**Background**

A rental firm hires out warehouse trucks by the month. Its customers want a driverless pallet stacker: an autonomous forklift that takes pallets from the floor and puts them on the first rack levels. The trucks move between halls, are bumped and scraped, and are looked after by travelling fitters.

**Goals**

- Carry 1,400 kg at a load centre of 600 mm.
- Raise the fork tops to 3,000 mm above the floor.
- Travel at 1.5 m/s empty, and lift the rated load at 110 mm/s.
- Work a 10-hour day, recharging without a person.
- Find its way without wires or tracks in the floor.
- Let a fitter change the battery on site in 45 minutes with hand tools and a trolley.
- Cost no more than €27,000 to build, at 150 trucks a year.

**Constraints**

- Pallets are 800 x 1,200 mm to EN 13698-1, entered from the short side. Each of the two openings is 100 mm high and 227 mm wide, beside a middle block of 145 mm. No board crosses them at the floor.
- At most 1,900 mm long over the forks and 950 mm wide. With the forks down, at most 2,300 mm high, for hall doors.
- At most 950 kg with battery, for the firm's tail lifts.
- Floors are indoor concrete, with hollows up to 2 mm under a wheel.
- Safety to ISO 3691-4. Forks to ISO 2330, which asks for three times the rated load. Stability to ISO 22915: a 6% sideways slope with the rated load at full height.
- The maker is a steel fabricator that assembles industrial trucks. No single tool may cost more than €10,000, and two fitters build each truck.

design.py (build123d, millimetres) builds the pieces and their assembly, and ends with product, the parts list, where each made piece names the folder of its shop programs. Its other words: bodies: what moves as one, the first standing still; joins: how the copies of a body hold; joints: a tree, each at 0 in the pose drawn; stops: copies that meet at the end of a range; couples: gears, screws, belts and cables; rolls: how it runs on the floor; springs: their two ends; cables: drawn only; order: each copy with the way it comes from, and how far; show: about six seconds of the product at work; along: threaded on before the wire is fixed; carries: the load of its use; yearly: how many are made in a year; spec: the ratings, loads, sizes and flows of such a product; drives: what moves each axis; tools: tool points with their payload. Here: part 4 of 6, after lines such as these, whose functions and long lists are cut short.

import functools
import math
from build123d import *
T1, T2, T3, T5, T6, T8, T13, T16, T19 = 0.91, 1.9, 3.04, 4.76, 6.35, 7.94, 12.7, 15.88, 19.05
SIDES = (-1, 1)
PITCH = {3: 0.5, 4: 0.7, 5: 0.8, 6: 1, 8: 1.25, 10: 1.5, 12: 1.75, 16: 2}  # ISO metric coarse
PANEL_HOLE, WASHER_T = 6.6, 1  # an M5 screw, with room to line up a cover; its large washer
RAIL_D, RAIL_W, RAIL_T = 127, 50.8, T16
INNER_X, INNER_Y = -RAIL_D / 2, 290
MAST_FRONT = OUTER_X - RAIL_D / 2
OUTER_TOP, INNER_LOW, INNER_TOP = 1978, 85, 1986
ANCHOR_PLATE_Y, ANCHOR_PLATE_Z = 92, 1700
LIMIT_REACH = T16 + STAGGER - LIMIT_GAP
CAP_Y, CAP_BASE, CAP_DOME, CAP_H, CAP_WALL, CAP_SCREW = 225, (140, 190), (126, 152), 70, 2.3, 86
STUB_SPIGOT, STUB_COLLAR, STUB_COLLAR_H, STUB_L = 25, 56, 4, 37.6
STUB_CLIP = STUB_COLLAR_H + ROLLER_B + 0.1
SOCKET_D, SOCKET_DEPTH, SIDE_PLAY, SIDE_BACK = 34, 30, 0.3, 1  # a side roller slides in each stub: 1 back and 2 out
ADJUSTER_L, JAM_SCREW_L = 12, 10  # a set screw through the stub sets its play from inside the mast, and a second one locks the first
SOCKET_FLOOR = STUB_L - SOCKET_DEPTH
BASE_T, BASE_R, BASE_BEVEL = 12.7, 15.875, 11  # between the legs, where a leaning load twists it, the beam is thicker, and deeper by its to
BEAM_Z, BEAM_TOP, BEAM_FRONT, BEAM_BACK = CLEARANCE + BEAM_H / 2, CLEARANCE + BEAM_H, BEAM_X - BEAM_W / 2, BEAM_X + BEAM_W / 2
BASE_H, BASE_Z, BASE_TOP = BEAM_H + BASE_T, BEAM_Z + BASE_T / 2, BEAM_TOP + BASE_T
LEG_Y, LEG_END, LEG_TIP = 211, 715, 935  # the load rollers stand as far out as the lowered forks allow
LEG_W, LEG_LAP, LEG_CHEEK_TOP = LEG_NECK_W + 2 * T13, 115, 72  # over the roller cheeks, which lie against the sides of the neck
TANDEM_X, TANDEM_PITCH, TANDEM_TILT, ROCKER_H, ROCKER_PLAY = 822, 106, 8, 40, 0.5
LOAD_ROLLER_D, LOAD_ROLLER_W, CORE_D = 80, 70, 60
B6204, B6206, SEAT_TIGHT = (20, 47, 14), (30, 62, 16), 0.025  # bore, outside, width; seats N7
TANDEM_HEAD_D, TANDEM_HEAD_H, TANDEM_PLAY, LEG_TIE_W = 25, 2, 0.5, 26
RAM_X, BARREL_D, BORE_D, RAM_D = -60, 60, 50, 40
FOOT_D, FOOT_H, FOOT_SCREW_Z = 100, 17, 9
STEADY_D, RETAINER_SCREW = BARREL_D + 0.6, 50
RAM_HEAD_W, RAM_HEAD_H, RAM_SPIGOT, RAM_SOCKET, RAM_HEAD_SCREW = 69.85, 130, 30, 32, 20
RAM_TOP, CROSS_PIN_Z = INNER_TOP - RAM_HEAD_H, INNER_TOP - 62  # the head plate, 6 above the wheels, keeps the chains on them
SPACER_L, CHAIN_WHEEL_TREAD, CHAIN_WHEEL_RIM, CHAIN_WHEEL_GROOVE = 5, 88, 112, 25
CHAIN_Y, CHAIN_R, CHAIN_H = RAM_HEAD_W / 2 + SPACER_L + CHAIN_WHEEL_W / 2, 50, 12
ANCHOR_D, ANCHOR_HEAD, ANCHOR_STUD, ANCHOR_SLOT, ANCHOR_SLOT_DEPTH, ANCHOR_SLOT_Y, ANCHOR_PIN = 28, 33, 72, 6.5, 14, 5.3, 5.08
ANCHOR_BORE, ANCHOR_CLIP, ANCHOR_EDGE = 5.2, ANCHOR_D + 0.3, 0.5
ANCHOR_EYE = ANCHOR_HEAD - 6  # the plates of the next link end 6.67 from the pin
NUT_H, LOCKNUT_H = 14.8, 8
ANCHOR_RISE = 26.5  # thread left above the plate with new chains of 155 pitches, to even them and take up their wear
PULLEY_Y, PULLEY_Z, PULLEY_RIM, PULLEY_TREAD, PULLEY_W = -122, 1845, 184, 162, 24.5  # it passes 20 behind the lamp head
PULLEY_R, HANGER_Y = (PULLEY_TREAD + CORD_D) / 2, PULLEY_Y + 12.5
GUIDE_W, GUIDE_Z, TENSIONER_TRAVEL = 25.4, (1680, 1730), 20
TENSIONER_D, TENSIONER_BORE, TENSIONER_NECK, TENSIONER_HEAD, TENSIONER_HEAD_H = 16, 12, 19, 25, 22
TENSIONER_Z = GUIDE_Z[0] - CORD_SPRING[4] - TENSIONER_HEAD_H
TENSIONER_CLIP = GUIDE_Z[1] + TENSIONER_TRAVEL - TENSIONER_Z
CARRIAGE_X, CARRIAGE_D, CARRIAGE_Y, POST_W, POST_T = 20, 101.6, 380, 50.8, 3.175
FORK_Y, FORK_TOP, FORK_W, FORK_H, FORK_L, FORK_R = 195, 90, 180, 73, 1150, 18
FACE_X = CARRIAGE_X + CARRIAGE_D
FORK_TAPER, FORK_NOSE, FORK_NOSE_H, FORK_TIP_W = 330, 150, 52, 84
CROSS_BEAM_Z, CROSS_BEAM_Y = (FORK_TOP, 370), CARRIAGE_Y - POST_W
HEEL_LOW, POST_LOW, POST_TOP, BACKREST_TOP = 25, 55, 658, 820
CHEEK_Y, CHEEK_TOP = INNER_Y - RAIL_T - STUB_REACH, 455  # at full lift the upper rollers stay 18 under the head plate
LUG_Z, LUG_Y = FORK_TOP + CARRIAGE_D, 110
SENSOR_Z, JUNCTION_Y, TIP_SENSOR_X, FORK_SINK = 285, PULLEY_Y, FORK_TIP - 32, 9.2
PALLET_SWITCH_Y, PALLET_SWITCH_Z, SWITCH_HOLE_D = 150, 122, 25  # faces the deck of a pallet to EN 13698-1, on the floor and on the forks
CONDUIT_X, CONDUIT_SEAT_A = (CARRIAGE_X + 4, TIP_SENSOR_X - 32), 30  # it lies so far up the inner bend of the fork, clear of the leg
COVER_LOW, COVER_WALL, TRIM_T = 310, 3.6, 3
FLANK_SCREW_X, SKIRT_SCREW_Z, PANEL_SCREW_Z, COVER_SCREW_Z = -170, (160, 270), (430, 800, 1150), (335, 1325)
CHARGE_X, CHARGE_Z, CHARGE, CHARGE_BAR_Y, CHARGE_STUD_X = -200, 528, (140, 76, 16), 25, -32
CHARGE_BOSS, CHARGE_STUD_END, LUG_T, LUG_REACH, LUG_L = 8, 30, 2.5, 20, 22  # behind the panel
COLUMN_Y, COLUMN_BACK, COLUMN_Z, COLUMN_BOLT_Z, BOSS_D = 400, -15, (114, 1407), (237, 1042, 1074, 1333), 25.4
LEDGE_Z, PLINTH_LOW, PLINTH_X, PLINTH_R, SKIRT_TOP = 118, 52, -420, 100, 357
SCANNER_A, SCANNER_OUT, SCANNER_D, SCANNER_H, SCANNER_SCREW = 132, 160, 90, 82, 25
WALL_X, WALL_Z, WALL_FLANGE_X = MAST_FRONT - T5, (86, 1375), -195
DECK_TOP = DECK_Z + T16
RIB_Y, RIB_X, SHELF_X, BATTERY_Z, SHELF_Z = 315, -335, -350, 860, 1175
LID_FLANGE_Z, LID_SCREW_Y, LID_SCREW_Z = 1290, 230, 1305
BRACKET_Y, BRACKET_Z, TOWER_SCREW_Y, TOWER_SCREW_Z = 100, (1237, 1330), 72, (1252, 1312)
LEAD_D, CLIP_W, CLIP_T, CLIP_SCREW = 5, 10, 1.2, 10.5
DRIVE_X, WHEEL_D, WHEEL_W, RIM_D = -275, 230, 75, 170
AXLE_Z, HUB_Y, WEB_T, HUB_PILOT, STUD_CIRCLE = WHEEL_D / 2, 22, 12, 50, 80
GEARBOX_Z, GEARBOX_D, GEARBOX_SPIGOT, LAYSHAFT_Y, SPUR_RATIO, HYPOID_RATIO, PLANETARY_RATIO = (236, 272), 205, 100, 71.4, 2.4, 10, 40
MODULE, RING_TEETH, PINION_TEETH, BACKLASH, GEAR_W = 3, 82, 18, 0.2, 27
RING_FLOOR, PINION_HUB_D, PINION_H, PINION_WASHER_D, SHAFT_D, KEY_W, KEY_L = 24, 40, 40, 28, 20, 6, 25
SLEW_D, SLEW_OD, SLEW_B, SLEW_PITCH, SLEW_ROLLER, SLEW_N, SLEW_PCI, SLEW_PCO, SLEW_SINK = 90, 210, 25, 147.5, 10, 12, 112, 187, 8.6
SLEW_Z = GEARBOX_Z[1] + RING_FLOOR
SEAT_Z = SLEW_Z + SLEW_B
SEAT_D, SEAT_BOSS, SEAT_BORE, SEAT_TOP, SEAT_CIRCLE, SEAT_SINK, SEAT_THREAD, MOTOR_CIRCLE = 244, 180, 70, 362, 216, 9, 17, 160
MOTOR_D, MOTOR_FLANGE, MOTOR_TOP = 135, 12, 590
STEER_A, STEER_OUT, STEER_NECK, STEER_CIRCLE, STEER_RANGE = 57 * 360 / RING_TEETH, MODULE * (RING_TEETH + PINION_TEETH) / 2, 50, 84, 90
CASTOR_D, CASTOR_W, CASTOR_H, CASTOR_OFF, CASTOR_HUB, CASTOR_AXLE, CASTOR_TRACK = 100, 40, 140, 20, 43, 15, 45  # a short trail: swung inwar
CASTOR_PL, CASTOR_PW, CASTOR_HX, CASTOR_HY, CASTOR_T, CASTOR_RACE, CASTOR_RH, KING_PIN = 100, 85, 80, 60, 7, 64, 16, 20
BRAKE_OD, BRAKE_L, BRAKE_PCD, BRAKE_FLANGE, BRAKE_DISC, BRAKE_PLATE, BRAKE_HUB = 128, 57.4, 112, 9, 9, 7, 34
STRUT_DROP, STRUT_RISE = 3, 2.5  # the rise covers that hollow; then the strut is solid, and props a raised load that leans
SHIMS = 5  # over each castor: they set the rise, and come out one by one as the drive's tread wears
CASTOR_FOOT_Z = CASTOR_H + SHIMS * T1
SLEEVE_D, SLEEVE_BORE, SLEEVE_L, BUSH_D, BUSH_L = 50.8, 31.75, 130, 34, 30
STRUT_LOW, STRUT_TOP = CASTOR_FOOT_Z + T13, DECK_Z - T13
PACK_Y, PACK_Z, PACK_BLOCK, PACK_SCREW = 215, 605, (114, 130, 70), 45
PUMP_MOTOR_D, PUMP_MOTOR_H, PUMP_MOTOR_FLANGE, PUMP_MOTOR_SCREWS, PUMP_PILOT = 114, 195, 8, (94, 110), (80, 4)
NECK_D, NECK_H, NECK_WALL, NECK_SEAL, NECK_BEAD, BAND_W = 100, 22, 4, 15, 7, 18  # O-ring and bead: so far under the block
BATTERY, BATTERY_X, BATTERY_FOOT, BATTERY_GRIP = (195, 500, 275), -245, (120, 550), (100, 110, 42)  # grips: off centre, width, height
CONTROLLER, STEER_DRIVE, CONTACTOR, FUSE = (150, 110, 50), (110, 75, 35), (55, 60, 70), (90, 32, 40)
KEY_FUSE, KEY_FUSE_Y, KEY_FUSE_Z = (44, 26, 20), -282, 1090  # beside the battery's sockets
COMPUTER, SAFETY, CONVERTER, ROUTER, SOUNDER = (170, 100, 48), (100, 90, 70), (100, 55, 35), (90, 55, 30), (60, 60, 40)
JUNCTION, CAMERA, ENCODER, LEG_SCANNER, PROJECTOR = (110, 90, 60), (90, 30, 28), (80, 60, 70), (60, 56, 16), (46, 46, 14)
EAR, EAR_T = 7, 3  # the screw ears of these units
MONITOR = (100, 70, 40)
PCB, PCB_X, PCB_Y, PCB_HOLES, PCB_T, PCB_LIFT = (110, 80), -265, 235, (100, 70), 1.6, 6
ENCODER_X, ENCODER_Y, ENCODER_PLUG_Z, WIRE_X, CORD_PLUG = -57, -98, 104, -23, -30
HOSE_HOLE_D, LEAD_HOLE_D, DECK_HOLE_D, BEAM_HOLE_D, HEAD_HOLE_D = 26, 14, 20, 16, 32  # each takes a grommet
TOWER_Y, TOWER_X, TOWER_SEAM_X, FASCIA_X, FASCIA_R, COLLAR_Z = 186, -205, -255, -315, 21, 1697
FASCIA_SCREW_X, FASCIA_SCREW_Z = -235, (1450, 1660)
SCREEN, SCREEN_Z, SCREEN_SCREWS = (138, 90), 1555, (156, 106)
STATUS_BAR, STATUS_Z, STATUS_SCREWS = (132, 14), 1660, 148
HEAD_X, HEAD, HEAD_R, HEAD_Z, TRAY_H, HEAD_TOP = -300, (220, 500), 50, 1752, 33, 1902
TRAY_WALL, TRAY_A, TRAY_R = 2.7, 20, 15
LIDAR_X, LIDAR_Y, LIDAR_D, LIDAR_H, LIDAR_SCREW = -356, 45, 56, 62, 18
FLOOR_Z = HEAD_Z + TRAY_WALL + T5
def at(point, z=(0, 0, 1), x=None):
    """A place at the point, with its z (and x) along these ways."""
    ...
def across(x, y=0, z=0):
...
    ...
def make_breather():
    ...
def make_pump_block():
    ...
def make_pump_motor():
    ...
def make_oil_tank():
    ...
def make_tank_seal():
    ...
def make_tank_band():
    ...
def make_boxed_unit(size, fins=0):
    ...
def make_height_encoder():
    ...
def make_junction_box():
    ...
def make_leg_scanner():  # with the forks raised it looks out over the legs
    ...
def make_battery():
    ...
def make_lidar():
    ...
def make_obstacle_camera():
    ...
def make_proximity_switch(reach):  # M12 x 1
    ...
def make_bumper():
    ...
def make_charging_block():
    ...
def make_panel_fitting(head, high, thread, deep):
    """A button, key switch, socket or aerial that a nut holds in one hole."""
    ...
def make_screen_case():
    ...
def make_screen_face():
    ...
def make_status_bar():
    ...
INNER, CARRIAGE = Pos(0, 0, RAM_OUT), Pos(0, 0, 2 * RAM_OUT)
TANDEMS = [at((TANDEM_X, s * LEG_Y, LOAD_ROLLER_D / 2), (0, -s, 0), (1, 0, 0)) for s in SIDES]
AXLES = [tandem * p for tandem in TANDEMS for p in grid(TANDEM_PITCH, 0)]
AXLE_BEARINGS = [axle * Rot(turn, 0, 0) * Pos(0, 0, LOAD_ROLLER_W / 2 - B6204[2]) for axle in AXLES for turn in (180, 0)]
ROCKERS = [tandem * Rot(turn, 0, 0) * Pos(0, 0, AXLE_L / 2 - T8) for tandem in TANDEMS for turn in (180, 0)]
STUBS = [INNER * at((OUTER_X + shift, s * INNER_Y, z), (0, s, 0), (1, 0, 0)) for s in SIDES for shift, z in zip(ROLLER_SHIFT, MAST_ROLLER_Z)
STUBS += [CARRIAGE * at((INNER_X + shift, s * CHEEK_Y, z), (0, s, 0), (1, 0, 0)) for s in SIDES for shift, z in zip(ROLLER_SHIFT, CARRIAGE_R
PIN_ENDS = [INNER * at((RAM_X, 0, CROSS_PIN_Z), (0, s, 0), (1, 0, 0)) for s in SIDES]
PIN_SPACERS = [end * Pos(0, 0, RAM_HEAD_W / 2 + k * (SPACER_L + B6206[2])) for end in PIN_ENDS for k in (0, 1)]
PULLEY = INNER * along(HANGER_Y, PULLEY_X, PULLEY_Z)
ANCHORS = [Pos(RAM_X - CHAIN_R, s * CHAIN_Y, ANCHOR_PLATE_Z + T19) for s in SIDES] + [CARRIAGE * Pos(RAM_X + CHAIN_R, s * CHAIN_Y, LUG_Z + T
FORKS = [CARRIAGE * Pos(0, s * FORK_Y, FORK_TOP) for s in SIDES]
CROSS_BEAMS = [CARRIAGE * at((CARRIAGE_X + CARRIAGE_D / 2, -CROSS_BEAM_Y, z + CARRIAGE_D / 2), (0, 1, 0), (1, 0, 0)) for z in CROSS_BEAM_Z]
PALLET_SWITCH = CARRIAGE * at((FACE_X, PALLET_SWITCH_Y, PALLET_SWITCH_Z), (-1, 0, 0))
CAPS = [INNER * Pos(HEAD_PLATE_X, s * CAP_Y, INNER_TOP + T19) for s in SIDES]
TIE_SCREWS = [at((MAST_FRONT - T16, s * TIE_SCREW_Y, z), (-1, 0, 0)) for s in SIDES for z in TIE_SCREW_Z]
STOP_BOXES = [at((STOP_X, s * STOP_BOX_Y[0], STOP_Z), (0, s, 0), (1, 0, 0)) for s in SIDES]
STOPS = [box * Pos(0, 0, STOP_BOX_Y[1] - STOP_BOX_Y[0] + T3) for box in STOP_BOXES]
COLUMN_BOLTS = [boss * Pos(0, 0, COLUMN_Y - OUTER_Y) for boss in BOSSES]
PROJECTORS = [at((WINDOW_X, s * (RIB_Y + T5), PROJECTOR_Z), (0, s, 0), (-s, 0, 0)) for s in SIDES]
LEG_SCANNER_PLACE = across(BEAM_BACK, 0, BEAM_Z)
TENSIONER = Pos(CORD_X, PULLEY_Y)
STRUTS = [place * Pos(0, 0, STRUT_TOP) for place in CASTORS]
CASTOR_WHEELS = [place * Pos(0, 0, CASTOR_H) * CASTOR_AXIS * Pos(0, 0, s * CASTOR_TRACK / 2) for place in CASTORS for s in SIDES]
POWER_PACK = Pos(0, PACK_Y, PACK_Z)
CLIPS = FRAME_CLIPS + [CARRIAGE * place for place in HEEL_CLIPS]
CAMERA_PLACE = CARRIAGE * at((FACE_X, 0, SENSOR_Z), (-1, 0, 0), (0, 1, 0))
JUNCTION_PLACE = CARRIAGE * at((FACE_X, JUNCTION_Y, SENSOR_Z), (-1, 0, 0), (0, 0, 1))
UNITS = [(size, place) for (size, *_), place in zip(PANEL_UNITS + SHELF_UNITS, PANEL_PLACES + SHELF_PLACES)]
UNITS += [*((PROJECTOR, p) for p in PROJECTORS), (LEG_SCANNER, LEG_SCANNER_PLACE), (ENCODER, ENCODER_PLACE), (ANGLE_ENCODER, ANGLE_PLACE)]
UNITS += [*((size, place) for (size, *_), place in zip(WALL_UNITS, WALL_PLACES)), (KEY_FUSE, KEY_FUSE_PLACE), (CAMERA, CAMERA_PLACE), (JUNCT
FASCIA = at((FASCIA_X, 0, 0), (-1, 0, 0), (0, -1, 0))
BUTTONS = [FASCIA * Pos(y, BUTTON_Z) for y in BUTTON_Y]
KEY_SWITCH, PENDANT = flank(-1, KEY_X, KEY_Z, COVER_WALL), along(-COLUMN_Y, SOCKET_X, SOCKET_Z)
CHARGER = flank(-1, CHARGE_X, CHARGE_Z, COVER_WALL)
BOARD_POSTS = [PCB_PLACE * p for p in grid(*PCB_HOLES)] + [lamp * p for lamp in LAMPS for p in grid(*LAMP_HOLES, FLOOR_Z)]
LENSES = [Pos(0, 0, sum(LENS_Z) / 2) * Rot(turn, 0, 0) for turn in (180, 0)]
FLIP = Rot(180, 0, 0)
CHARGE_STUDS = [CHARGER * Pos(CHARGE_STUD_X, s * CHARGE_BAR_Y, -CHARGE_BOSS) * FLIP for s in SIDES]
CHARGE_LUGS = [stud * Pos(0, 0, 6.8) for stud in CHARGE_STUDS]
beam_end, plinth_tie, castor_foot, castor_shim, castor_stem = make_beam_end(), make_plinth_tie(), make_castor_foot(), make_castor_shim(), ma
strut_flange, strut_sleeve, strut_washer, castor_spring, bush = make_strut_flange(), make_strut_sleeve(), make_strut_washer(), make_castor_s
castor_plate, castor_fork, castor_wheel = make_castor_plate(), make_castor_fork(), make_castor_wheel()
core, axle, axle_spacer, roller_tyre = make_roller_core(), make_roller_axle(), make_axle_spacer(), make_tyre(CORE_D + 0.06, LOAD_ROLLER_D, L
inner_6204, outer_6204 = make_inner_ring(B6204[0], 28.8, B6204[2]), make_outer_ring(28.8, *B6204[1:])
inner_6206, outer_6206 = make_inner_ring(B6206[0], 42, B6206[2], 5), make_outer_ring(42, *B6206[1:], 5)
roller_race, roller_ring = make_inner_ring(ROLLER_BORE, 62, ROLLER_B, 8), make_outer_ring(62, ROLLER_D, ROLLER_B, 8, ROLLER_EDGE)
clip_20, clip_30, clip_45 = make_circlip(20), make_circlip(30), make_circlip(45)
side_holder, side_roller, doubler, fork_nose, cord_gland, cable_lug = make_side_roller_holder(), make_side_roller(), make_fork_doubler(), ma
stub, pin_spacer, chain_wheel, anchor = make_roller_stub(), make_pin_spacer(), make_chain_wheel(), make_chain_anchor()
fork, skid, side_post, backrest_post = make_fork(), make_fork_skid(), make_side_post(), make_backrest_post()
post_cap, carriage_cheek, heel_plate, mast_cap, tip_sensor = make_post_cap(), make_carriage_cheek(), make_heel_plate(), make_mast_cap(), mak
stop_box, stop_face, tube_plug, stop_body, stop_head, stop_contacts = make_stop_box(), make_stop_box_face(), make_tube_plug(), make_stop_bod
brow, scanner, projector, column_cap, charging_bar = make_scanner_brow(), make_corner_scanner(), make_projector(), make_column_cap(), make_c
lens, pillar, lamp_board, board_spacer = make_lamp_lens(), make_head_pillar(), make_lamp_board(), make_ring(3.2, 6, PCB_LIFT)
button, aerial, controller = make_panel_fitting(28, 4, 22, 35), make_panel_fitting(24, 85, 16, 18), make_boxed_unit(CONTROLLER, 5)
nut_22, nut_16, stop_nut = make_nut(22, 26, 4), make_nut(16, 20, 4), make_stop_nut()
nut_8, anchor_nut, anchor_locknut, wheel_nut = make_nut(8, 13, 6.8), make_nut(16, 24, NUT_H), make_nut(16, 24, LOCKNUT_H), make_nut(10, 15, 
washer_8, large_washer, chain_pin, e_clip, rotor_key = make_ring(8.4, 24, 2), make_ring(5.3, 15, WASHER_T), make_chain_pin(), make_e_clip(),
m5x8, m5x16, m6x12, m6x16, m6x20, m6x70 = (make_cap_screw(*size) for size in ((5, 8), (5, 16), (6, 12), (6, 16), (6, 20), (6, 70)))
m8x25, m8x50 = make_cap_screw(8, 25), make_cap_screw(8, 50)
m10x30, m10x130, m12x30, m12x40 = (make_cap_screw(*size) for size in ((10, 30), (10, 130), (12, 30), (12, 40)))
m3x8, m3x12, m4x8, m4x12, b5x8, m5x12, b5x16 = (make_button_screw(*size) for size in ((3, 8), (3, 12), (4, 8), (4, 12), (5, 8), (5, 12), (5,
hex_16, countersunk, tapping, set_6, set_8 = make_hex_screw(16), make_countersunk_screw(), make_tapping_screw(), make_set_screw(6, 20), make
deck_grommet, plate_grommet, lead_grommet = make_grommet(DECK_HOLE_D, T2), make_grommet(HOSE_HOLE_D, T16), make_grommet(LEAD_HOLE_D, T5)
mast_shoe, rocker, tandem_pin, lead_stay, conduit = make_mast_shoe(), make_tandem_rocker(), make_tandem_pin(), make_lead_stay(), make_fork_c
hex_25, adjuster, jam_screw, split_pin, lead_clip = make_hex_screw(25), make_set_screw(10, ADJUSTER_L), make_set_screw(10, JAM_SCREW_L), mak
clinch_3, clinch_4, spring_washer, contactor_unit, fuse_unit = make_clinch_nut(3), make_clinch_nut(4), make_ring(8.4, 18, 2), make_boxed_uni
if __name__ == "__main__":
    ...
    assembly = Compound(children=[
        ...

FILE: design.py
        across(PACK_BACK, PACK_Y, PACK_Z) * make_pump_pad(),  # Pump pad-1
        Pos() * make_tower_bracket(),  # Tower bracket-1
        *[place * core for place in AXLES],  # Roller core
        *[place * roller_tyre for place in AXLES],  # Roller tyre
        *[place * inner_6204 for place in AXLE_BEARINGS],  # Roller bearing inner ring
        *[place * outer_6204 for place in AXLE_BEARINGS],  # Roller bearing outer ring
        *[place * Pos(0, 0, B6204[2]) * axle_spacer for place in AXLE_BEARINGS],  # Axle spacer
        *[place * axle for place in AXLES],  # Roller axle
        *[place * rocker for place in ROCKERS],  # Tandem rocker
        *[place * Pos(0, 0, -LEG_W / 2) * tandem_pin for place in TANDEMS],  # Tandem pin
        *[place * Pos(0, 0, LEG_W / 2 + TANDEM_PLAY) * clip_20 for place in TANDEMS],  # Tandem circlip
        *[Pos(TANDEM_X, s * LEG_Y + k * (LEG_W - T13) / 2, (LOAD_ROLLER_D + B6204[0] - 0.05) / 2 + 20) * set_6 for s in SIDES for k in SIDES],  # Tandem set screw
        *[place * strut_flange for place in STRUTS],  # Strut flange
        *[place * strut_sleeve for place in STRUTS],  # Strut sleeve
        *[place * Pos(0, 0, z) * bush for place in STRUTS for z in (-SLEEVE_L, -BUSH_L)],  # Strut bush
        *[Pos(0, 0, DECK_TOP) * place * m8x25 for place in STRUT_SCREWS],  # Strut screw
        *[place * Pos(0, 0, STRUT_LOW) * castor_spring for place in CASTORS],  # Castor spring
        *[place * Pos(0, 0, STRUT_LOW) * castor_stem for place in CASTORS],  # Castor stem
        *[place * Pos(0, 0, STRUT_DROP) * strut_washer for place in STRUTS],  # Strut washer
        *[place * Pos(0, 0, STRUT_DROP + T5) * m10x30 for place in STRUTS],  # Stem screw
        *[place * Pos(0, 0, CASTOR_FOOT_Z) * castor_foot for place in CASTORS],  # Castor foot
        *[place * Pos(0, 0, CASTOR_FOOT_Z - (k + 1) * T1) * castor_shim for place in CASTORS for k in range(SHIMS)],  # Castor shim
        *[place * Pos(0, 0, CASTOR_H) * castor_plate for place in CASTORS],  # Castor plate
        *[place * Pos(0, 0, CASTOR_H) * castor_fork for place in CASTORS],  # Castor fork
        *[place * castor_wheel for place in CASTOR_WHEELS],  # Castor wheel
        *[place * p * FLIP * hex_25 for place in CASTORS for p in grid(CASTOR_HX, CASTOR_HY, CASTOR_H - CASTOR_T)],  # Castor screw
        DRIVE * make_gearbox_case(),  # Gearbox case-1
        DRIVE * make_gearbox_input(),  # Gearbox input-1
        DRIVE * LAYSHAFT * make_gearbox_layshaft(),  # Gearbox layshaft-1
        DRIVE * WHEEL_AXIS * make_gearbox_output(),  # Gearbox output-1
        DRIVE * WHEEL_AXIS * make_wheel_rim(),  # Wheel rim-1
        DRIVE * WHEEL_AXIS * make_tyre(RIM_D + 0.06, WHEEL_D, WHEEL_W, 8),  # Drive tyre-1
        *[DRIVE * WHEEL_AXIS * p * FLIP * wheel_nut for p in circle(STUD_CIRCLE, 5, 0, HUB_Y - WEB_T)],  # Wheel nut
        DRIVE * Pos(0, 0, GEARBOX_Z[1]) * make_steering_ring(),  # Steering ring-1
        DRIVE * Pos(0, 0, SLEW_Z) * make_slewing_outer_ring(),  # Slewing bearing outer ring-1
        DRIVE * Pos(0, 0, SLEW_Z) * make_slewing_inner_ring(),  # Slewing bearing inner ring-1
        DRIVE * Pos(0, 0, SEAT_Z) * make_drive_seat(),  # Drive seat-1
        *[DRIVE * p * m8x50 for p in circle(SLEW_PCO, SLEW_N, 0, SEAT_Z - SLEW_SINK) + circle(SLEW_PCI, SLEW_N, 0, SEAT_TOP - SEAT_SINK)],  # Bearing screw
        *[DRIVE * Pos(0, 0, DECK_TOP) * p * m10x30 for p in SEAT_SCREWS],  # Seat screw
        DRIVE * make_traction_stator(),  # Traction motor stator-1
        DRIVE * make_traction_rotor(),  # Traction motor rotor-1
        *[DRIVE * Pos(0, 0, z) * Rot(0, 0, 90) * rotor_key for z in ROTOR_KEY_Z],  # Rotor key
        *[DRIVE * p * m8x25 for p in circle(MOTOR_CIRCLE, 4, 45, SEAT_TOP + MOTOR_FLANGE)],  # Motor screw
        DRIVE * Pos(0, 0, MOTOR_TOP) * make_brake_body(),  # Brake body-1
        DRIVE * Pos(0, 0, MOTOR_TOP) * make_brake_armature(),  # Brake armature-1
        DRIVE * Pos(0, 0, MOTOR_TOP) * make_brake_disc(),  # Brake disc-1
        *[DRIVE * Pos(0, 0, MOTOR_TOP + BRAKE_L) * p * m6x70 for p in BRAKE_SCREWS],  # Brake screw
        STEERING * make_steering_stator(),  # Steering motor stator-1
        STEERING * make_steering_rotor(),  # Steering motor rotor-1
        STEERING * Pos(0, 0, SERVO_KEY_Z) * make_key(18, SERVO_SHAFT, SERVO_KEY),  # Steering motor key-1
        *[STEERING * p * m5x16 for p in circle(SERVO_CIRCLE, 4, 45, SERVO_Z + SERVO_FLANGE)],  # Steering motor screw
        STEERING * make_steering_gearbox_case(),  # Steering gearbox case-1
        STEERING * make_steering_gearbox_input(),  # Steering gearbox input-1
        PINION * make_steering_gearbox_output(),  # Steering gearbox output-1
        PINION * Pos(0, 0, PINION_KEY_Z) * make_key(KEY_L),  # Pinion key-1
        PINION * Pos(0, 0, GEARBOX_Z[1]) * make_steering_pinion(),  # Steering pinion-1
        PINION * Pos(0, 0, GEARBOX_Z[1] - T3) * make_pinion_washer(),  # Pinion washer-1
        PINION * Pos(0, 0, GEARBOX_Z[1] - T3) * FLIP * m6x16,  # Pinion screw-1
        ANGLE_PLACE * make_angle_encoder(),  # Steering encoder case-1
        ANGLE_GEAR * Rot(0, 0, 180 + 180 / PINION_TEETH) * make_angle_pinion(),  # Steering encoder pinion-1
        *[STEERING * p * m6x20 for p in circle(STEER_CIRCLE, 4, 0, DECK_TOP + 8)],  # Steering gearbox screw
        Pos(RAM_X, 0) * make_cylinder_barrel(),  # Cylinder barrel-1
        INNER * Pos(RAM_X, 0) * make_cylinder_ram(),  # Cylinder ram-1
        Pos(RAM_X, 0) * PORT * make_burst_valve(),  # Hose-burst valve-1
        Pos(RAM_X, 0) * VENT * make_breather(),  # Cylinder breather-1
        across(RAM_X + BARREL_D / 2 + 20, 0, BASE_TOP + FOOT_SCREW_Z) * set_8,  # Cylinder set screw-1
        INNER * across(RAM_X + (RAM_SPIGOT - 0.06) / 2 + 20, 0, RAM_TOP + RAM_SOCKET / 2) * set_8,  # Cylinder set screw-2
        INNER * Pos(INNER_X, -INNER_Y, INNER_LOW) * make_near_inner_rail(),  # Near inner rail-1
        INNER * Pos(INNER_X, INNER_Y, INNER_LOW) * Rot(0, 0, 180) * make_far_inner_rail(),  # Far inner rail-1
        INNER * across(-RAIL_D) * make_foot_tie(),  # Foot tie-1
        INNER * across(-RAIL_D - T16) * make_head_tie(),  # Head tie-1
        INNER * Pos(0, 0, INNER_TOP) * make_head_plate(),  # Head plate-1
        INNER * along(HANGER_Y + T19) * make_pulley_hanger(),  # Pulley hanger-1
        *[place * stub for place in STUBS],  # Roller stub
        *[place * Pos(0, 0, STUB_COLLAR_H) * roller_race for place in STUBS],  # Guide roller inner ring
        *[place * Pos(0, 0, STUB_COLLAR_H) * roller_ring for place in STUBS],  # Guide roller outer ring
        *[place * Pos(0, 0, STUB_CLIP) * clip_45 for place in STUBS],  # Stub circlip
        *[place * Pos(0, 0, SOCKET_FLOOR + SIDE_BACK - ADJUSTER_L) * FLIP * adjuster for place in STUBS],  # Side roller screw
        *[place * Pos(0, 0, SOCKET_FLOOR + SIDE_BACK - ADJUSTER_L - JAM_SCREW_L) * FLIP * jam_screw for place in STUBS],  # Jam screw
        *[place * side_holder for place in STUBS],  # Side roller holder
        *[place * side_roller for place in STUBS],  # Side roller
        INNER * Pos(RAM_X, 0, RAM_TOP) * make_ram_head(),  # Ram head-1
        *[INNER * Pos(RAM_X, s * RAM_HEAD_SCREW, INNER_TOP + T19) * m12x40 for s in SIDES],  # Ram head screw
        PIN_ENDS[1] * make_cross_pin(),  # Cross pin-1
        *[place * pin_spacer for place in PIN_SPACERS],  # Pin spacer
        *[place * Pos(0, 0, SPACER_L) * inner_6206 for place in PIN_SPACERS],  # Chain wheel bearing inner ring
        *[place * Pos(0, 0, SPACER_L) * outer_6206 for place in PIN_SPACERS],  # Chain wheel bearing outer ring
        *[end * Pos(0, 0, CHAIN_Y) * chain_wheel for end in PIN_ENDS],  # Chain wheel
        *[end * Pos(0, 0, CROSS_PIN_CLIP) * clip_30 for end in PIN_ENDS],  # Pin circlip
        PULLEY * Pos(0, 0, HANGER_Y - PULLEY_Y) * make_cable_pulley(),  # Cable pulley-1
        PULLEY * make_shoulder_screw(),  # Pulley screw-1
        *[place * mast_cap for place in CAPS],  # Mast cap
        *[place * p * large_washer for place in CAPS for p in grid(0, 2 * CAP_SCREW, CAP_WALL)],  # Mast cap washer
        *[place * p * m5x12 for place in CAPS for p in grid(0, 2 * CAP_SCREW, CAP_WALL + WASHER_T)],  # Mast cap screw
        CARRIAGE * Pos(WIRE_X, ENCODER_Y, LUG_Z) * FLIP * m5x12,  # Wire screw-1
        across(MAST_FRONT - T16) * make_cross_tie(),  # Cross tie-1
        Pos(0, 0, ANCHOR_PLATE_Z) * make_anchor_plate(),  # Anchor plate-1
        TENSIONER * Pos(0, 0, GUIDE_Z[0]) * make_tensioner_guide(),  # Tensioner guide-1
        TENSIONER * Pos(0, 0, TENSIONER_Z) * make_cord_tensioner(),  # Cord tensioner-1
        TENSIONER * Pos(0, 0, TENSIONER_Z + TENSIONER_HEAD_H) * make_cord_spring(),  # Cord spring-1
        TENSIONER * Pos(0, 0, TENSIONER_Z + TENSIONER_CLIP) * make_circlip(TENSIONER_D),  # Tensioner circlip-1
        Pos(RAM_X, 0, ANCHOR_PLATE_Z + T19) * make_cylinder_retainer(),  # Cylinder retainer-1
        *[Pos(RAM_X, 0, ANCHOR_PLATE_Z + T19) * p * m8x25 for p in grid(0, 2 * RETAINER_SCREW, T8)],  # Retainer screw
        *[place * m12x30 for place in TIE_SCREWS],  # Tie screw
        *[place * Pos(0, 0, ANCHOR_RISE) * anchor for place in ANCHORS],  # Chain anchor
        *[place * Pos(0, 0, -T19 - NUT_H) * anchor_nut for place in ANCHORS],  # Anchor nut
        *[place * anchor_locknut for place in ANCHORS],  # Anchor locknut
        *[place * Pos(0, 0, ANCHOR_RISE) * SPLIT_PIN * split_pin for place in ANCHORS],  # Anchor split pin
        *[place * along(-ANCHOR_D / 2, 0, ANCHOR_RISE + ANCHOR_EYE) * chain_pin for place in ANCHORS],  # Chain pin
        *[place * along(-ANCHOR_D / 2, 0, ANCHOR_RISE + ANCHOR_EYE) * Pos(0, 0, -ANCHOR_CLIP - 0.72) * Rot(0, 0, -90) * e_clip for place in ANCHORS],  # Chain pin clip
        *[place * stop_box for place in STOP_BOXES],  # Stop box
        *[place * Pos(0, 0, -T3) * stop_face for place in STOPS],  # Stop box face
        *[place * FLIP * tube_plug for place in STOP_BOXES],  # Stop box plug
        *[place * stop_body for place in STOPS],  # Emergency stop button body
        *[place * stop_head for place in STOPS],  # Emergency stop button head
        *[place * Pos(0, 0, 2 - T3) * stop_nut for place in STOPS],  # Emergency stop button nut
        *[place * stop_contacts for place in STOPS],  # Emergency stop button contacts
        ENCODER_PLACE * make_height_encoder(),  # Height encoder-1
        LIMIT_SWITCH * make_proximity_switch(LIMIT_REACH),  # Upper limit switch-1
        *[place * fork for place in FORKS],  # Fork
        *[place * along(k * (FORK_W / 2 - 1.5 * T8) + T8 / 2, 0, -FORK_H) * doubler for place in FORKS for k in SIDES],  # Fork doubler
        *[place * fork_nose for place in FORKS],  # Fork nose
        *[place * Pos(0, 0, -FORK_NOSE_H) * skid for place in FORKS],  # Fork skid
        *[place * at((CONDUIT_X[0], -s * CONDUIT_Y, CONDUIT_Z), (0, 0, s), (1, 0, 0)) * conduit for s, place in zip(SIDES, FORKS)],  # Fork conduit
        CROSS_BEAMS[0] * make_heel_beam(),  # Heel beam-1
        CROSS_BEAMS[1] * make_cross_beam(),  # Cross beam-1
        *[CARRIAGE * Pos(CARRIAGE_X + CARRIAGE_D / 2, s * (CARRIAGE_Y - POST_W / 2), POST_LOW) * side_post for s in SIDES],  # Side post

        *[CARRIAGE * Pos(CARRIAGE_X + CARRIAGE_D / 2, s * (CARRIAGE_Y - POST_W / 2), POST_TOP + T3) * backrest_post for s in SIDES],  # Backrest post
        *[CARRIAGE * Pos(CARRIAGE_X + CARRIAGE_D / 2, s * (CARRIAGE_Y - POST_W / 2), z) * post_cap for z in (POST_TOP, BACKREST_TOP) for s in SIDES],  # Post cap
        CARRIAGE * at((FACE_X - POST_W / 2 - 6, -CROSS_BEAM_Y, BACKREST_TOP - POST_W / 2 - 6), (0, 1, 0), (1, 0, 0)) * make_backrest_bar(),  # Backrest bar-1
        *[CARRIAGE * along(s * (CHEEK_Y - T19 / 2) + T19 / 2) * carriage_cheek for s in SIDES],  # Carriage cheek
        *[CARRIAGE * along(s * FORK_Y + k * (FORK_W + T13) / 2 + T13 / 2) * heel_plate for s in SIDES for k in SIDES],  # Heel plate
        CARRIAGE * Pos(0, 0, LUG_Z) * make_chain_lug(),  # Chain lug-1
        CARRIAGE * across(FACE_X) * make_face_plate(),  # Face plate-1
        *[place * Pos(TIP_SENSOR_X, 0, -T8) * tip_sensor for place in FORKS],  # Fork-tip sensor
        *[place * Pos(TIP_SENSOR_X, 0, -0.12) * p * countersunk for place in FORKS for p in grid(0, 24)],  # Tip sensor screw
        CAMERA_PLACE * make_boxed_unit(CAMERA),  # Pallet camera-1
        JUNCTION_PLACE * make_junction_box(),  # Junction box-1
        PALLET_SWITCH * make_proximity_switch(T5 - 1),  # Pallet switch-1
        PALLET_SWITCH * Pos(0, 0, CARRIAGE_D) * make_grommet(SWITCH_HOLE_D, T6),  # Switch grommet-1
        POWER_PACK * make_pump_block(),  # Pump and valve block-1
        POWER_PACK * make_pump_motor(),  # Pump motor-1
        POWER_PACK * make_oil_tank(),  # Oil tank-1
        POWER_PACK * NECK * Pos(0, 0, -NECK_SEAL) * make_tank_seal(),  # Tank seal-1
        POWER_PACK * NECK * Pos(0, 0, -(NECK_H + BAND_W) / 2) * make_tank_band(),  # Tank band-1
        *[POWER_PACK * p * Pos(0, 0, PUMP_MOTOR_FLANGE) * m6x20 for p in PUMP_SCREWS],  # Pump motor screw
        *[at((PACK_FRONT, PACK_Y + s * PACK_SCREW, PACK_Z), (-1, 0, 0)) * m10x130 for s in SIDES],  # Power pack screw
        Pos(BATTERY_X, 0, BATTERY_Z) * make_battery(),  # Battery-1
        *[Pos(BATTERY_X, 0, BATTERY_Z) * p * m6x12 for p in grid(*BATTERY_FOOT, 6)],  # Battery screw
        across(WALL_X - T6) * make_electrical_panel(),  # Electrical panel-1
        *[at((WALL_X - T6, y, z), (-1, 0, 0)) * m5x12 for y, z in PANEL_SCREWS],  # Electrical panel screw
        PANEL_PLACES[0] * controller,  # Pump controller-1
        PANEL_PLACES[1] * controller,  # Traction controller-1
        PANEL_PLACES[2] * make_boxed_unit(STEER_DRIVE, 3),  # Steering driver-1
        PANEL_PLACES[3] * contactor_unit,  # Main contactor-1
        PANEL_PLACES[4] * fuse_unit,  # Fuse holder-1
        WALL_PLACES[0] * fuse_unit,  # Pump fuse-1
        WALL_PLACES[1] * contactor_unit,  # Pump contactor-1
        WALL_PLACES[2] * make_boxed_unit(MONITOR),  # Drive monitor-1
        KEY_FUSE_PLACE * make_boxed_unit(KEY_FUSE),  # Key fuse-1
        SHELF_PLACES[0] * make_boxed_unit(COMPUTER, 4),  # Navigation computer-1
        SHELF_PLACES[1] * make_boxed_unit(SAFETY),  # Safety controller-1
        SHELF_PLACES[2] * make_boxed_unit(CONVERTER),  # DC converter-1
        SHELF_PLACES[3] * make_boxed_unit(ROUTER),  # Network router-1
        SHELF_PLACES[4] * make_boxed_unit(SOUNDER),  # Sounder-1
        *[place * projector for place in PROJECTORS],  # Line projector
        LEG_SCANNER_PLACE * make_leg_scanner(),  # Leg scanner-1
        *[place * p * m5x8 for size, place in UNITS for p in ears(size, EAR_T)],  # Unit screw
        PCB_PLACE * Pos(0, 0, PCB_LIFT) * make_output_board(),  # Output board-1
        *[lamp * Pos(0, 0, FLOOR_Z + PCB_LIFT) * lamp_board for lamp in LAMPS],  # Lamp board
        *[place * board_spacer for place in BOARD_POSTS],  # Board spacer
        *[place * Pos(0, 0, PCB_LIFT + PCB_T) * m3x12 for place in BOARD_POSTS],  # Board screw
        Pos() * make_top_deck(),  # Top deck-1
        Pos() * make_deck_trim(),  # Deck trim-1
        *[at((WALL_X - T2, s * LID_SCREW_Y, LID_SCREW_Z), (-1, 0, 0)) * b5x8 for s in SIDES],  # Top deck screw
        PLINTH_PLATE_PLACE * make_tower_plinth(),  # Tower plinth-1
        *[PLINTH_PLATE_PLACE * p * FLIP * tapping for p in grid(0, 180, -T2)],  # Plinth screw
        *[place * aerial for place in AERIALS],  # Aerial
        *[place * Pos(0, 0, -T2 - 4) * nut_16 for place in AERIALS],  # Aerial nut
        Pos() * make_tower_post(),  # Tower post-1
        across(TOWER_X - T3 - T6) * make_tower_foot(),  # Tower foot-1
        Pos(0, 0, COLLAR_Z) * make_tower_collar(),  # Tower collar-1
        Pos(0, 0, TOWER_TOP) * make_tower_top(),  # Tower top-1
        *[at((TOWER_X - T3 - T6, s * TOWER_SCREW_Y, z), (-1, 0, 0)) * m6x16 for s in SIDES for z in TOWER_SCREW_Z],  # Tower screw
        Pos() * make_fascia(),  # Fascia-1
        *[at((FASCIA_SCREW_X, s * TOWER_Y, z), (0, s, 0)) * m4x8 for s in SIDES for z in FASCIA_SCREW_Z],  # Fascia screw
        *[at((FASCIA_SCREW_X, s * (TOWER_Y - T3 - T2), z), (0, -s, 0)) * clinch_4 for s in SIDES for z in FASCIA_SCREW_Z],  # Fascia nut
        FASCIA * Pos(0, SCREEN_Z) * make_screen_case(),  # Display case-1
        FASCIA * Pos(0, SCREEN_Z, 1) * make_screen_face(),  # Display face-1
        FASCIA * Pos(0, STATUS_Z) * make_status_bar(),  # Status bar-1
        *[FASCIA * p * Pos(0, 0, 3) * m3x8 for p in DISPLAY_SCREWS],  # Display screw
        *[FASCIA * p * Pos(0, 0, -T2) * FLIP * clinch_3 for p in DISPLAY_SCREWS],  # Display nut
        *[place * button for place in BUTTONS],  # Push button
        *[place * Pos(0, 0, -T2 - 4) * nut_22 for place in BUTTONS],  # Push button nut
        Pos(0, 0, HEAD_Z) * make_head_tray(),  # Head tray-1
        Pos(0, 0, HEAD_Z + TRAY_WALL) * make_head_floor(),  # Head floor-1
        *[Pos(0, 0, FLOOR_Z) * p * m5x12 for p in HEAD_SCREWS],  # Head screw
        Pos(0, 0, HEAD_Z) * SENSOR_CABLES[1] * make_lidar(),  # Navigation lidar-1
        Pos(0, 0, HEAD_Z) * SENSOR_CABLES[0] * make_obstacle_camera(),  # Obstacle camera-1
        *[Pos(0, 0, FLOOR_Z) * p * m4x12 for p in SENSOR_SCREWS],  # Head sensor screw
        *[Pos(0, 0, FLOOR_Z) * p * pillar for p in PILLARS],  # Head pillar
        *[Pos(0, 0, HEAD_Z) * FLIP * p * large_washer for p in PILLARS],  # Tray washer
        *[end * p * b5x16 for end in (Pos(0, 0, HEAD_Z - WASHER_T) * FLIP, Pos(0, 0, HEAD_TOP + T3)) for p in PILLARS],  # Pillar screw
        Pos() * make_head_band(),  # Head band-1
        Pos(0, 0, HEAD_TOP) * make_head_lid(),  # Head lid-1
        *[place * lens for place in LENSES],  # Lamp lens
        Pos() * make_near_column(),  # Near column-1
        Pos() * make_far_column(),  # Far column-1
        Pos(0, 0, COLUMN_Z[1] + T3) * FLIP * column_cap,  # Column cap-1
        Pos(0, 0, COLUMN_Z[1]) * column_cap,  # Column cap-2
        *[place * washer_8 for place in COLUMN_BOLTS],  # Column washer
        *[place * Pos(0, 0, 2) * hex_16 for place in COLUMN_BOLTS],  # Column screw
        PENDANT * make_panel_fitting(26, 22, 16, 20),  # Pendant socket-1
        PENDANT * Pos(0, 0, -T3 - 4) * nut_16,  # Pendant socket nut-1
        Pos() * make_skirt(),  # Skirt-1
        Pos(0, 0, LEDGE_Z - T5) * make_ledge(),  # Ledge-1
        Pos() * make_plinth(),  # Plinth-1
        Pos() * make_bumper(),  # Bumper-1
        *[place * Pos(0, 0, T8) * b5x16 for place in BUMPER_SCREWS],  # Bumper screw
        *[place * scanner for place in SCANNERS],  # Corner scanner
        *[place * p * FLIP * m5x12 for place in SCANNERS for p in grid(0, 2 * SCANNER_SCREW, -T5)],  # Scanner screw
        *[corner(s) * brow for s in SIDES],  # Scanner brow
        *[corner(s) * p * Pos(0, 0, T2) * tapping for s in SIDES for p in BROW_SCREWS],  # Brow screw
        *[flank(s, FLANK_SCREW_X, z, COVER_WALL) * b5x8 for s in SIDES for z in SKIRT_SCREW_Z],  # Skirt screw
        Pos() * make_near_side_panel(),  # Near side panel-1
        Pos() * make_far_side_panel(),  # Far side panel-1
        *[flank(s, FLANK_SCREW_X, z, COVER_WALL) * b5x8 for s in SIDES for z in PANEL_SCREW_Z],  # Side panel screw
        CHARGER * make_charging_block(),  # Charging block-1
        *[CHARGER * Pos(0, s * CHARGE_BAR_Y, CHARGE[2] - 3) * charging_bar for s in SIDES],  # Charging contact
        *[stud * Pos(0, 0, z) * nut_8 for z in (0, 6.8 + LUG_T + 2) for stud in CHARGE_STUDS],  # Contact nut
        *[place * cable_lug for place in CHARGE_LUGS],  # Charging lug
        *[place * Pos(0, 0, LUG_T) * spring_washer for place in CHARGE_LUGS],  # Contact washer
        *[CHARGER * Pos(-15, 0) * p * FLIP * m5x12 for p in grid(0, 60, -T2)],  # Charging block screw
        KEY_SWITCH * make_panel_fitting(21, 4, 16, 30),  # Key switch-1
        KEY_SWITCH * Pos(0, 0, -T2 - 4) * nut_16,  # Key switch nut-1
        Pos() * make_front_cover(),  # Front cover-1
        Pos() * make_near_window_pane(),  # Near window pane-1
        Pos() * make_far_window_pane(),  # Far window pane-1
        *[flank(s, FLANK_SCREW_X, z) * large_washer for s in SIDES for z in COVER_SCREW_Z],  # Cover washer
        *[flank(s, FLANK_SCREW_X, z, -WASHER_T) * m5x12 for s in SIDES for z in COVER_SCREW_Z],  # Cover screw
        *[place * deck_grommet for place in DECK_HOLES],  # Deck grommet
        *[place * cord_gland for place in (CORD_HOLE, TENSIONER * Pos(0, 0, TENSIONER_Z) * FLIP)],  # Cord gland
        CORD_HOLE * Pos(0, 0, -T2 - 6) * make_nut(20, 26, 6),  # Cord gland nut-1
        *[place * plate_grommet for place in PLATE_HOLES],  # Plate grommet
        *[place * lead_grommet for place in LEAD_HOLES],  # Lead grommet
        *[place * lead_clip for place in CLIPS],  # Lead clip
        *[place * Pos(CLIP_SCREW, 0, 2 * CLIP_T) * m4x8 for place in CLIPS],  # Lead clip screw
        BUMPER_HOLE * make_grommet(LEAD_HOLE_D, T8),  # Plinth grommet-1
        HOSE_HOLE * make_grommet(HOSE_HOLE_D, T5),  # Hose grommet-1
        at((BEAM_FRONT, 0, BEAM_Z), (-1, 0, 0)) * make_grommet(BEAM_HOLE_D, BASE_T),  # Beam grommet-1
        Pos(0, 0, FLOOR_Z) * HEAD_CABLE * make_grommet(HEAD_HOLE_D, FLOOR_Z - TOWER_TOP),  # Head grommet-1
    ])


BLACK, GREY, WHITE, ZINC, BRIGHT = "#1b1c1e paint", "#8f8d8e paint", "#e4e4e0 paint", "zinc steel", "ground steel"
S235, S355, DC01, C45, CRMO, AL = "mild steel S235", "structural steel S355", "steel DC01", "steel C45", "alloy steel 42CrMo4", "aluminium 5052-H32"
MADE = {
    (S355, GREY): "Base beam, Beam end, Leg, Roller cheek, Leg tie, Cylinder foot, Drive deck, Steering stop, Plinth, Plinth tie, Strut flange, Strut sleeve, Fork, Fork doubler, Fork nose, Fork skid, Side post, Backrest post, Post cap, Heel plate, Mast shoe",
    (S355, BLACK): "Near outer rail, Far outer rail, Near inner rail, Far inner rail, Foot tie, Head tie, Head plate, Pulley hanger, Cross tie, Anchor plate, Cylinder retainer, Carriage cheek, Chain lug, Roller stub, Heel beam, Cross beam, Backrest bar, Face plate, Tensioner guide",
    (S235, GREY): "Column boss, Bulkhead, Lead stay, Fork conduit, Rib, Battery shelf, Control shelf, Pump pad, Tower bracket, Skirt, Ledge, Near column, Far column, Column cap",
    (S235, BLACK): "Stop box, Stop box face",
    (S235, WHITE): "Tower post, Tower collar, Tower top",
    (S235, ZINC): "Castor shim",
    (S355, ZINC): "Tandem rocker, Castor foot, Castor stem, Strut washer, Pinion washer",
    ("spring steel", "blackened steel"): "Castor spring, Cord spring",
    (S355, WHITE): "Tower foot",
    (DC01, GREY): "Near side panel, Far side panel",
    (DC01, BLACK): "Top deck, Fascia",
    (C45, ZINC): "Roller core, Roller axle, Tandem pin, Axle spacer, Pin spacer, Chain wheel, Wheel rim, Drive seat, Cord tensioner",
    (C45, "blackened steel"): "Ram head",
    (CRMO, "blackened steel"): "Steering ring, Steering pinion, Cross pin, Chain anchor",
    (AL, WHITE): "Head band, Head lid",
    (AL, "aluminium"): "Electrical panel, Head floor",
    ("aluminium 6061-T6", "aluminium"): "Head pillar",
    ("acetal (POM)", "#a9abb0 plastic"): "Cable pulley",
    ("ABS", "#e4e4e0 plastic"): "Front cover, Head tray",
    ("ABS", "#b9b9b6 plastic"): "Mast cap, Tower plinth",
    ("ABS", "#8c1420 plastic"): "Deck trim",
    ("PETG", "#8f8d8e plastic"): "Scanner brow",
    ("acrylic", "#e6f5b4 plastic"): "Lamp lens",
    ("acrylic", "#1c1612 plastic"): "Near window pane, Far window pane",
    ("FR4", "green plastic"): "Output board, Lamp board",
}
SCREWS = {  # the cap screws are of class 12.9
    "ISO4762 M5x8": "Unit screw", "ISO4762 M5x16": "Steering motor screw", "ISO4762 M6x12": "Battery screw", "ISO4762 M6x16": "Tower screw, Pinion screw", "ISO4762 M6x20": "Steering gearbox screw, Pump motor screw",
    "ISO4762 M6x70": "Brake screw", "ISO4762 M8x25": "Motor screw, Retainer screw, Strut screw", "ISO4762 M8x50": "Bearing screw",
    "ISO4762 M10x30": "Seat screw, Stem screw", "ISO4762 M10x130": "Power pack screw", "ISO4762 M12x30": "Tie screw", "ISO4762 M12x40": "Ram head screw",
    "ISO7380 M3x8": "Display screw", "ISO7380 M3x12": "Board screw", "ISO7380 M4x8": "Fascia screw, Lead clip screw", "ISO7380 M4x12": "Head sensor screw",
    "ISO7380 M5x8": "Top deck screw, Skirt screw, Side panel screw", "ISO7380 M5x16": "Pillar screw, Bumper screw",
    "ISO7380 M5x12": "Mast cap screw, Wire screw, Head screw, Scanner screw, Charging block screw, Electrical panel screw, Cover screw",
    "ISO4017 M8x16": "Column screw", "ISO4017 M8x25": "Castor screw", "ISO10642 M4x16": "Tip sensor screw",
    "ISO4026 M6x20": "Tandem set screw", "ISO4026 M8x20": "Cylinder set screw", "ISO4026 M10x12": "Side roller screw", "ISO4026 M10x10": "Jam screw",
}
STANDARD = {f"{size} with nylon thread lock patch": names for size, names in SCREWS.items()} | {
    "TAPPING 3.9x13": "Plinth screw, Brow screw", "ISO4032 M8": "Contact nut", "ISO4032 M16": "Anchor nut", "ISO4035 M16": "Anchor locknut", "CLINCH M3": "Display nut", "CLINCH M4": "Fascia nut",
    "ORING 95x3": "Tank seal", "DIN6799 4": "Chain pin clip", "BEARING 6204": "Roller bearing inner ring, Roller bearing outer ring",
}


def xyz(place, *point):
    return [round(v, 3) for v in (place * Pos(*point) if point else place).position]


def way(place, *direction):
    return [round(v, 5) for v in (place * Pos(*(direction or (0, 0, 1)))).position - place.position]


def threads(places, d, depth, pitch=0, male=False):
    """Threads that run down the z of each place."""
    return [{"male": male, "d": d, "pitch": pitch or PITCH[d], "from": xyz(p), "to": xyz(p, 0, 0, -depth)} for p in places]


def unit(name, finish, grams, material="aluminium", threads=None):
    return {"bought": name, "material": material, "finish": finish, "grams": grams, **({"threads": threads} if threads else {})}


def panel_nut(d, pitch, high=4):
    return unit(f"panel nut M{d} x {pitch}", "nickel", 6, "brass", threads([Pos(0, 0, high)], d, high, pitch))


def grommet(hole, wall):
    return unit(f"rubber grommet for a {hole} mm hole, {hole} x {hole - 6}, {wall:.0f} mm panel", "black rubber", round(hole * (wall + 5) / 100, 1), "rubber EPDM")


def fitting_thread(d, pitch):
    return threads([Pos(0, 0, -0.5)], d, 13.5, pitch, True)


GEARBOX = "drive wheel gearbox 24:1, helical and hypoid stage, 300 N m, 1,000 kg, with stop lug"
TRACTION = "traction motor 24 V 1.5 kW, 3,000 rpm, up to 3,200 rpm at light load, 4.8 N m, 12 N m peak, with two-channel safety encoder"
STEER = "servo motor 24 V 400 W, 3,000 rpm, 1.27 N m, 3.8 N m peak, with absolute encoder"
PLANETARY = "planetary gearbox 40:1, two stages, size 64, 50 N m, 100 N m peak"
BRAKE = "spring-applied brake 10 N m, 24 V, bore 20, 128 x 57.4, flange"  # 240 N m and 2.1 kN at the wheel: 2 m/s2 empty, where the truck would pitch at 3.5
SLEW = "bolted crossed roller bearing 90 x 210 x 25, static 76.8 kN"
CASTOR = "heavy twin-wheel swivel castor, forged head, top plate 100 x 85, two wheels 100 x 40, trail 20, polyurethane on cast iron, 800 kg"
CYLINDER = "single-acting hydraulic cylinder 50/40 x 1500, 210 bar, with seal, wiper, guide rings and a G1/8 vent port"
PACK = "gear pump unit 2.7 mL/rev, 200 bar relief, check and proportional lowering valve with hand release, pressure sensor, suction strainer"
ROLLER = "mast roller bearing 45 x 94.6 x 28, sealed, static 72 kN"
SIDE_ROLLER = "side thrust roller insert 34 for a mast roller, needle roller 24 x 18, static 17 kN"
ANGLE = "absolute multi-turn steering encoder 24 V, two channels, with measuring pinion, module 3, 18 teeth"
CONTACTOR_TYPE = "contactor 24 V 250 A with mirror contact, coil with suppressor"
BEARING = "ball bearing 6206-2RS, 30 x 62 x 16"
STOP = "emergency stop button 22 mm, 40 mm head, twist release, 2 NC"
DISPLAY = "touch display 6.5 inch, 24 V 6 W"
GLAND = "cable gland M20 x 1.5, cable 7 to 13 mm, nylon"
DARK, STEEL = "#26282b plastic", "bearing steel"
BOUGHT = {
    "Roller tyre": unit("polyurethane tread 80 x 70 x 60, 93 Shore A, 500 kg, bonded to its core", "#3a3632 plastic", 330, "polyurethane"),
    "Drive tyre": unit("polyurethane tread 230 x 75 x 170, 93 Shore A, 1,000 kg, bonded to its rim", "#3a3632 plastic", 1750, "polyurethane"),
    "Tandem circlip": unit("shaft circlip DIN 471 20 x 1.2, groove 19 x 1.3", "blackened steel", 1.3, "spring steel"),
    "Pin circlip": unit("shaft circlip DIN 471 30 x 1.5, groove 28.6 x 1.6", "blackened steel", 3.3, "spring steel"),
    "Stub circlip": unit("shaft circlip DIN 471 45 x 1.75, groove 42.5 x 1.85", "blackened steel", 7.5, "spring steel"),
    "Tensioner circlip": unit("shaft circlip DIN 471 16 x 1, groove 15.2 x 1.1", "blackened steel", 0.7, "spring steel"),
    "Strut bush": unit("wrapped composite bush 30 x 34 x 30", "steel", 45, "steel"),
    "Castor plate": unit(CASTOR, ZINC, 680, ZINC), "Castor fork": unit(CASTOR, ZINC, 1150, ZINC), "Castor wheel": unit(CASTOR, "#3a3632 plastic", 950, "polyurethane"),
    "Gearbox case": unit(GEARBOX, "#3d4247 paint", 13000, "cast iron", threads(circle(SLEW_PCO, SLEW_N, 0, GEARBOX_Z[1]), 8, 14)),
    "Gearbox input": unit(GEARBOX, BRIGHT, 420, "steel"), "Gearbox layshaft": unit(GEARBOX, BRIGHT, 950, "steel"),
    "Gearbox output": unit(GEARBOX, BRIGHT, 3600, "steel", threads(circle(STUD_CIRCLE, 5, 0, HUB_Y - 4), 10, WEB_T + 10, male=True)),
    "Wheel nut": unit("serrated flange nut M10, class 8, zinc plated, DIN 6923", ZINC, 11, "steel", threads([Pos(0, 0, 10)], 10, 10)),
    "Slewing bearing outer ring": unit(SLEW, BRIGHT, 3041, STEEL),
    "Slewing bearing inner ring": unit(SLEW, BRIGHT, 1859, STEEL, threads(circle(SLEW_PCI, SLEW_N, 0, SLEW_B), 8, SLEW_B)),
    "Traction motor stator": unit(TRACTION, "aluminium", 9500, threads=threads([Pos(0, 0, MOTOR_TOP) * p for p in BRAKE_SCREWS], 6, 17)),
    "Traction motor rotor": unit(TRACTION, BRIGHT, 5500, "steel"),
    "Rotor key": unit("parallel key DIN 6885 A 6 x 6 x 18", "steel", 5, "steel"), "Pinion key": unit("parallel key DIN 6885 A 6 x 6 x 25", "steel", 7, "steel"),
    "Brake body": unit(BRAKE, ZINC, 2574, S235), "Brake armature": unit(BRAKE, "nitrided grey steel", 626, S235), "Brake disc": unit(BRAKE, "black linings", 255, "steel"),
    "Steering motor stator": unit(STEER, BLACK, 1150), "Steering motor rotor": unit(STEER, BRIGHT, 550, "steel"), "Steering motor key": unit("parallel key DIN 6885 A 5 x 5 x 18", "steel", 3, "steel"),
    "Steering gearbox case": unit(PLANETARY, "aluminium", 1300, threads=threads(circle(SERVO_CIRCLE, 4, 45, SERVO_Z), 5, 12)),
    "Steering gearbox input": unit(PLANETARY, BRIGHT, 120, "steel"), "Steering gearbox output": unit(PLANETARY, BRIGHT, 600, "steel", threads([SHAFT_END], 6, 16)),
    "Steering encoder case": unit(ANGLE, "aluminium", 220), "Steering encoder pinion": unit(ANGLE, DARK, 70, "acetal (POM)"),
    "Cylinder barrel": unit(CYLINDER, BLACK, 13500, "steel", threads([PORT], PORT_D, 15, PORT_PITCH) + threads([VENT], VENT_D, 8, VENT_PITCH)), "Cylinder ram": unit(CYLINDER, "chrome", 17000, "steel"),
    "Hose-burst valve": unit("hose-burst valve G1/4, 15 l/min, 350 bar", ZINC, 70, "steel", threads([Pos()], PORT_D, 12, PORT_PITCH, True)),
    "Cylinder breather": unit("breather plug G1/8 with sintered bronze filter, 13 across flats", "brass", 12, "brass", threads([Pos()], VENT_D, 6, VENT_PITCH, True)),
    "Pump and valve block": unit(PACK, "aluminium", 4500, threads=threads(PUMP_SCREWS, 6, 16)), "Pump motor": unit("DC pump motor 24 V 2.2 kW, 2,500 rpm, with coupling", BLACK, 9000, "steel"),
    "Oil tank": unit("oil tank 5.4 l with breather, neck 100, holding 4.5 l", "white plastic", 5000, "HDPE"), "Tank band": unit("bolted hose clip 104 to 112, 18 wide", ZINC, 80, "steel"),
    "Guide roller inner ring": unit(ROLLER, BRIGHT, 480, STEEL), "Guide roller outer ring": unit(ROLLER, BRIGHT, 880, STEEL),
    "Side roller holder": unit(SIDE_ROLLER, BRIGHT, 115, STEEL), "Side roller": unit(SIDE_ROLLER, BRIGHT, 52, STEEL),
    "Chain wheel bearing inner ring": unit(BEARING, BRIGHT, 90, STEEL), "Chain wheel bearing outer ring": unit(BEARING, BRIGHT, 110, STEEL),
    "Pulley screw": unit("shoulder screw ISO 7379 20 x 25, M16, thread lock", "blackened steel", 165, "steel", threads([Pos()], 16, 22, male=True)),
    "Stop box plug": unit("tube plug 63.5 x 63.5 with cable grommet", DARK, 16, "LDPE"),
    "Emergency stop button body": unit(STOP, "black plastic", 14, "pa6", threads([Pos(0, 0, -0.5)], 22, 12.5, 1.5, True)),
    "Emergency stop button head": unit(STOP, "red plastic", 14, "pa6"), "Emergency stop button contacts": unit(STOP, "grey plastic", 28, "pa6"),
    "Emergency stop button nut": unit(STOP, "grey plastic", 4, "pa6", threads([Pos(0, 0, -2)], 22, 6, 1.5)),
    "Height encoder": unit("absolute draw-wire encoder 3.5 m, two channels, 24 V", "aluminium", 750),
    "Upper limit switch": unit("inductive proximity switch M12 x 1, 24 V, 8 mm range", "nickel", 30, "brass", threads([Pos()], 12, LIMIT_REACH, 1, True)),
    "Pallet switch": unit("photoelectric proximity switch M12 x 1, 24 V", "nickel", 25, "brass", threads([Pos()], 12, T5 - 1, 1, True)),
    "Fork-tip sensor": unit("photoelectric distance sensor 24 V, 300 mm", DARK, 40, "ABS", threads(grid(0, 24), 4, 12)),
    "Pallet camera": unit("3D pallet camera 24 V 5 W", DARK, 180), "Junction box": unit("junction box with CAN input module 24 V and cord grip", "#a9abb0 plastic", 450, "ABS"),
    "Battery": unit("lithium iron phosphate battery 24 V 180 Ah with protection, management board, thermistors, keyed disconnect contactor and fused, switched charge port", "#2e3a46 paint", 58000, "steel"),
    "Pump controller": unit("pump motor controller 24 V 200 A with proportional valve output, two-channel enable, precharge, CAN", "aluminium", 1300), "Traction controller": unit("traction motor controller 24 V 200 A with safe torque off, precharge, CAN", "aluminium", 1300),
    "Steering driver": unit("servo driver 24 V 25 A, 60 A peak, with safe torque off, CAN", "aluminium", 450), "Main contactor": unit(CONTACTOR_TYPE, DARK, 600, "PA6"),
    "Pump contactor": unit(CONTACTOR_TYPE, DARK, 600, "PA6"), "Pump fuse": unit("fuse holder with fuse 175 A slow, 48 V", DARK, 150, "PA6"),
    "Drive monitor": unit("motion module of the safety controller, 24 V 4 W, four two-channel sensor inputs, six safe outputs of 2 A", "yellow plastic", 300, "PC"),
    "Fuse holder": unit("fuse holder with fuses 150 A slow, 40 A, 10 A and 3 A, 48 V", DARK, 200, "PA6"), "Key fuse": unit("fuse holder with fuse 5 A, 48 V", DARK, 40, "PA6"),
    "Navigation computer": unit("navigation computer 24 V 25 W, fanless", "#33373c paint", 1100),
    "Safety controller": unit("safety controller 24 V 6 W, two channels", "yellow plastic", 400, "PC"), "DC converter": unit("isolated DC converter 24 V to 24 V, 150 W, with enable input", "aluminium", 400),
    "Network router": unit("Ethernet switch with Wi-Fi client, 24 V 5 W", "#33373c paint", 250), "Sounder": unit("voice sounder 24 V 5 W", DARK, 150, "ABS"),
    "Line projector": unit("red line projector lamp 24 V 6 W", DARK, 160), "Leg scanner": unit("obstacle lidar 24 V 2 W, 180 degrees", DARK, 200, "PC"),
    "Deck grommet": grommet(DECK_HOLE_D, T2), "Plate grommet": grommet(HOSE_HOLE_D, T16), "Lead grommet": grommet(LEAD_HOLE_D, T5),
    "Plinth grommet": grommet(LEAD_HOLE_D, T8), "Switch grommet": grommet(SWITCH_HOLE_D, T6),
    "Hose grommet": grommet(HOSE_HOLE_D, T5), "Beam grommet": grommet(BEAM_HOLE_D, BASE_T), "Head grommet": grommet(HEAD_HOLE_D, FLOOR_Z - TOWER_TOP),

    **{name: unit("large washer ISO 7093 M5, 5.3 x 15 x 1", ZINC, 1.2, "steel") for name in ("Cover washer", "Tray washer", "Mast cap washer")},
    "Chain pin": unit("anchor pin 5.08 x 31 for leaf chain LH0846, hardened, with head and groove", "blackened steel", 5, "hardened steel"),
    "Cord gland": unit(GLAND, DARK, 13, "PA6", threads([Pos(0, 0, -0.5)], 20, 8.5, 1.5, True)), "Cord gland nut": unit(GLAND, DARK, 2, "PA6", threads([Pos(0, 0, 6)], 20, 6, 1.5)),
    "Column washer": unit("large washer ISO 7093 M8, 8.4 x 24 x 2", ZINC, 6.2, "steel"),
    "Anchor split pin": unit("opened split pin ISO1234 4 x 25, in 16 mm pin, zinc-plated steel", ZINC, 2.9, "mild steel"),
    "Lead clip": unit("nylon P-clip 5 mm, 10 wide, M4, black", "black plastic", 0.6, "pa6"),
    "Board spacer": unit("spacer sleeve 3.2 x 6 x 6", "aluminium", 0.3),
    "Aerial": unit("Wi-Fi stub aerial 2.4 and 5 GHz, M16 mount", DARK, 45, "ABS", fitting_thread(16, 1)), "Aerial nut": panel_nut(16, 1),
    "Display case": unit(DISPLAY, DARK, 420, "ABS"), "Display face": unit(DISPLAY, "white plastic", 60, "glass"),
    "Status bar": unit("LED status bar 24 V 2 W", "#d8d4cc plastic", 40, "PC"),
    "Push button": unit("lit push button 22 mm, 24 V, 1 NO", "stainless steel", 35, "stainless steel", fitting_thread(22, 1)), "Push button nut": panel_nut(22, 1),
    "Navigation lidar": unit("navigation lidar 24 V 4 W, 30 m", "#5a6a55 plastic", 200, "PC", threads(grid(0, 2 * LIDAR_SCREW), 4, 10)),
    "Obstacle camera": unit("3D obstacle camera 24 V 5 W, tilted", WHITE, 170, threads=threads(grid(0, 2 * LIDAR_SCREW), 4, 10)),
    "Pendant socket": unit("circular socket M16, 8 poles, with cap, for the hand pendant", "#c9c2a8 plastic", 25, "PA6", fitting_thread(16, 1)), "Pendant socket nut": panel_nut(16, 1),
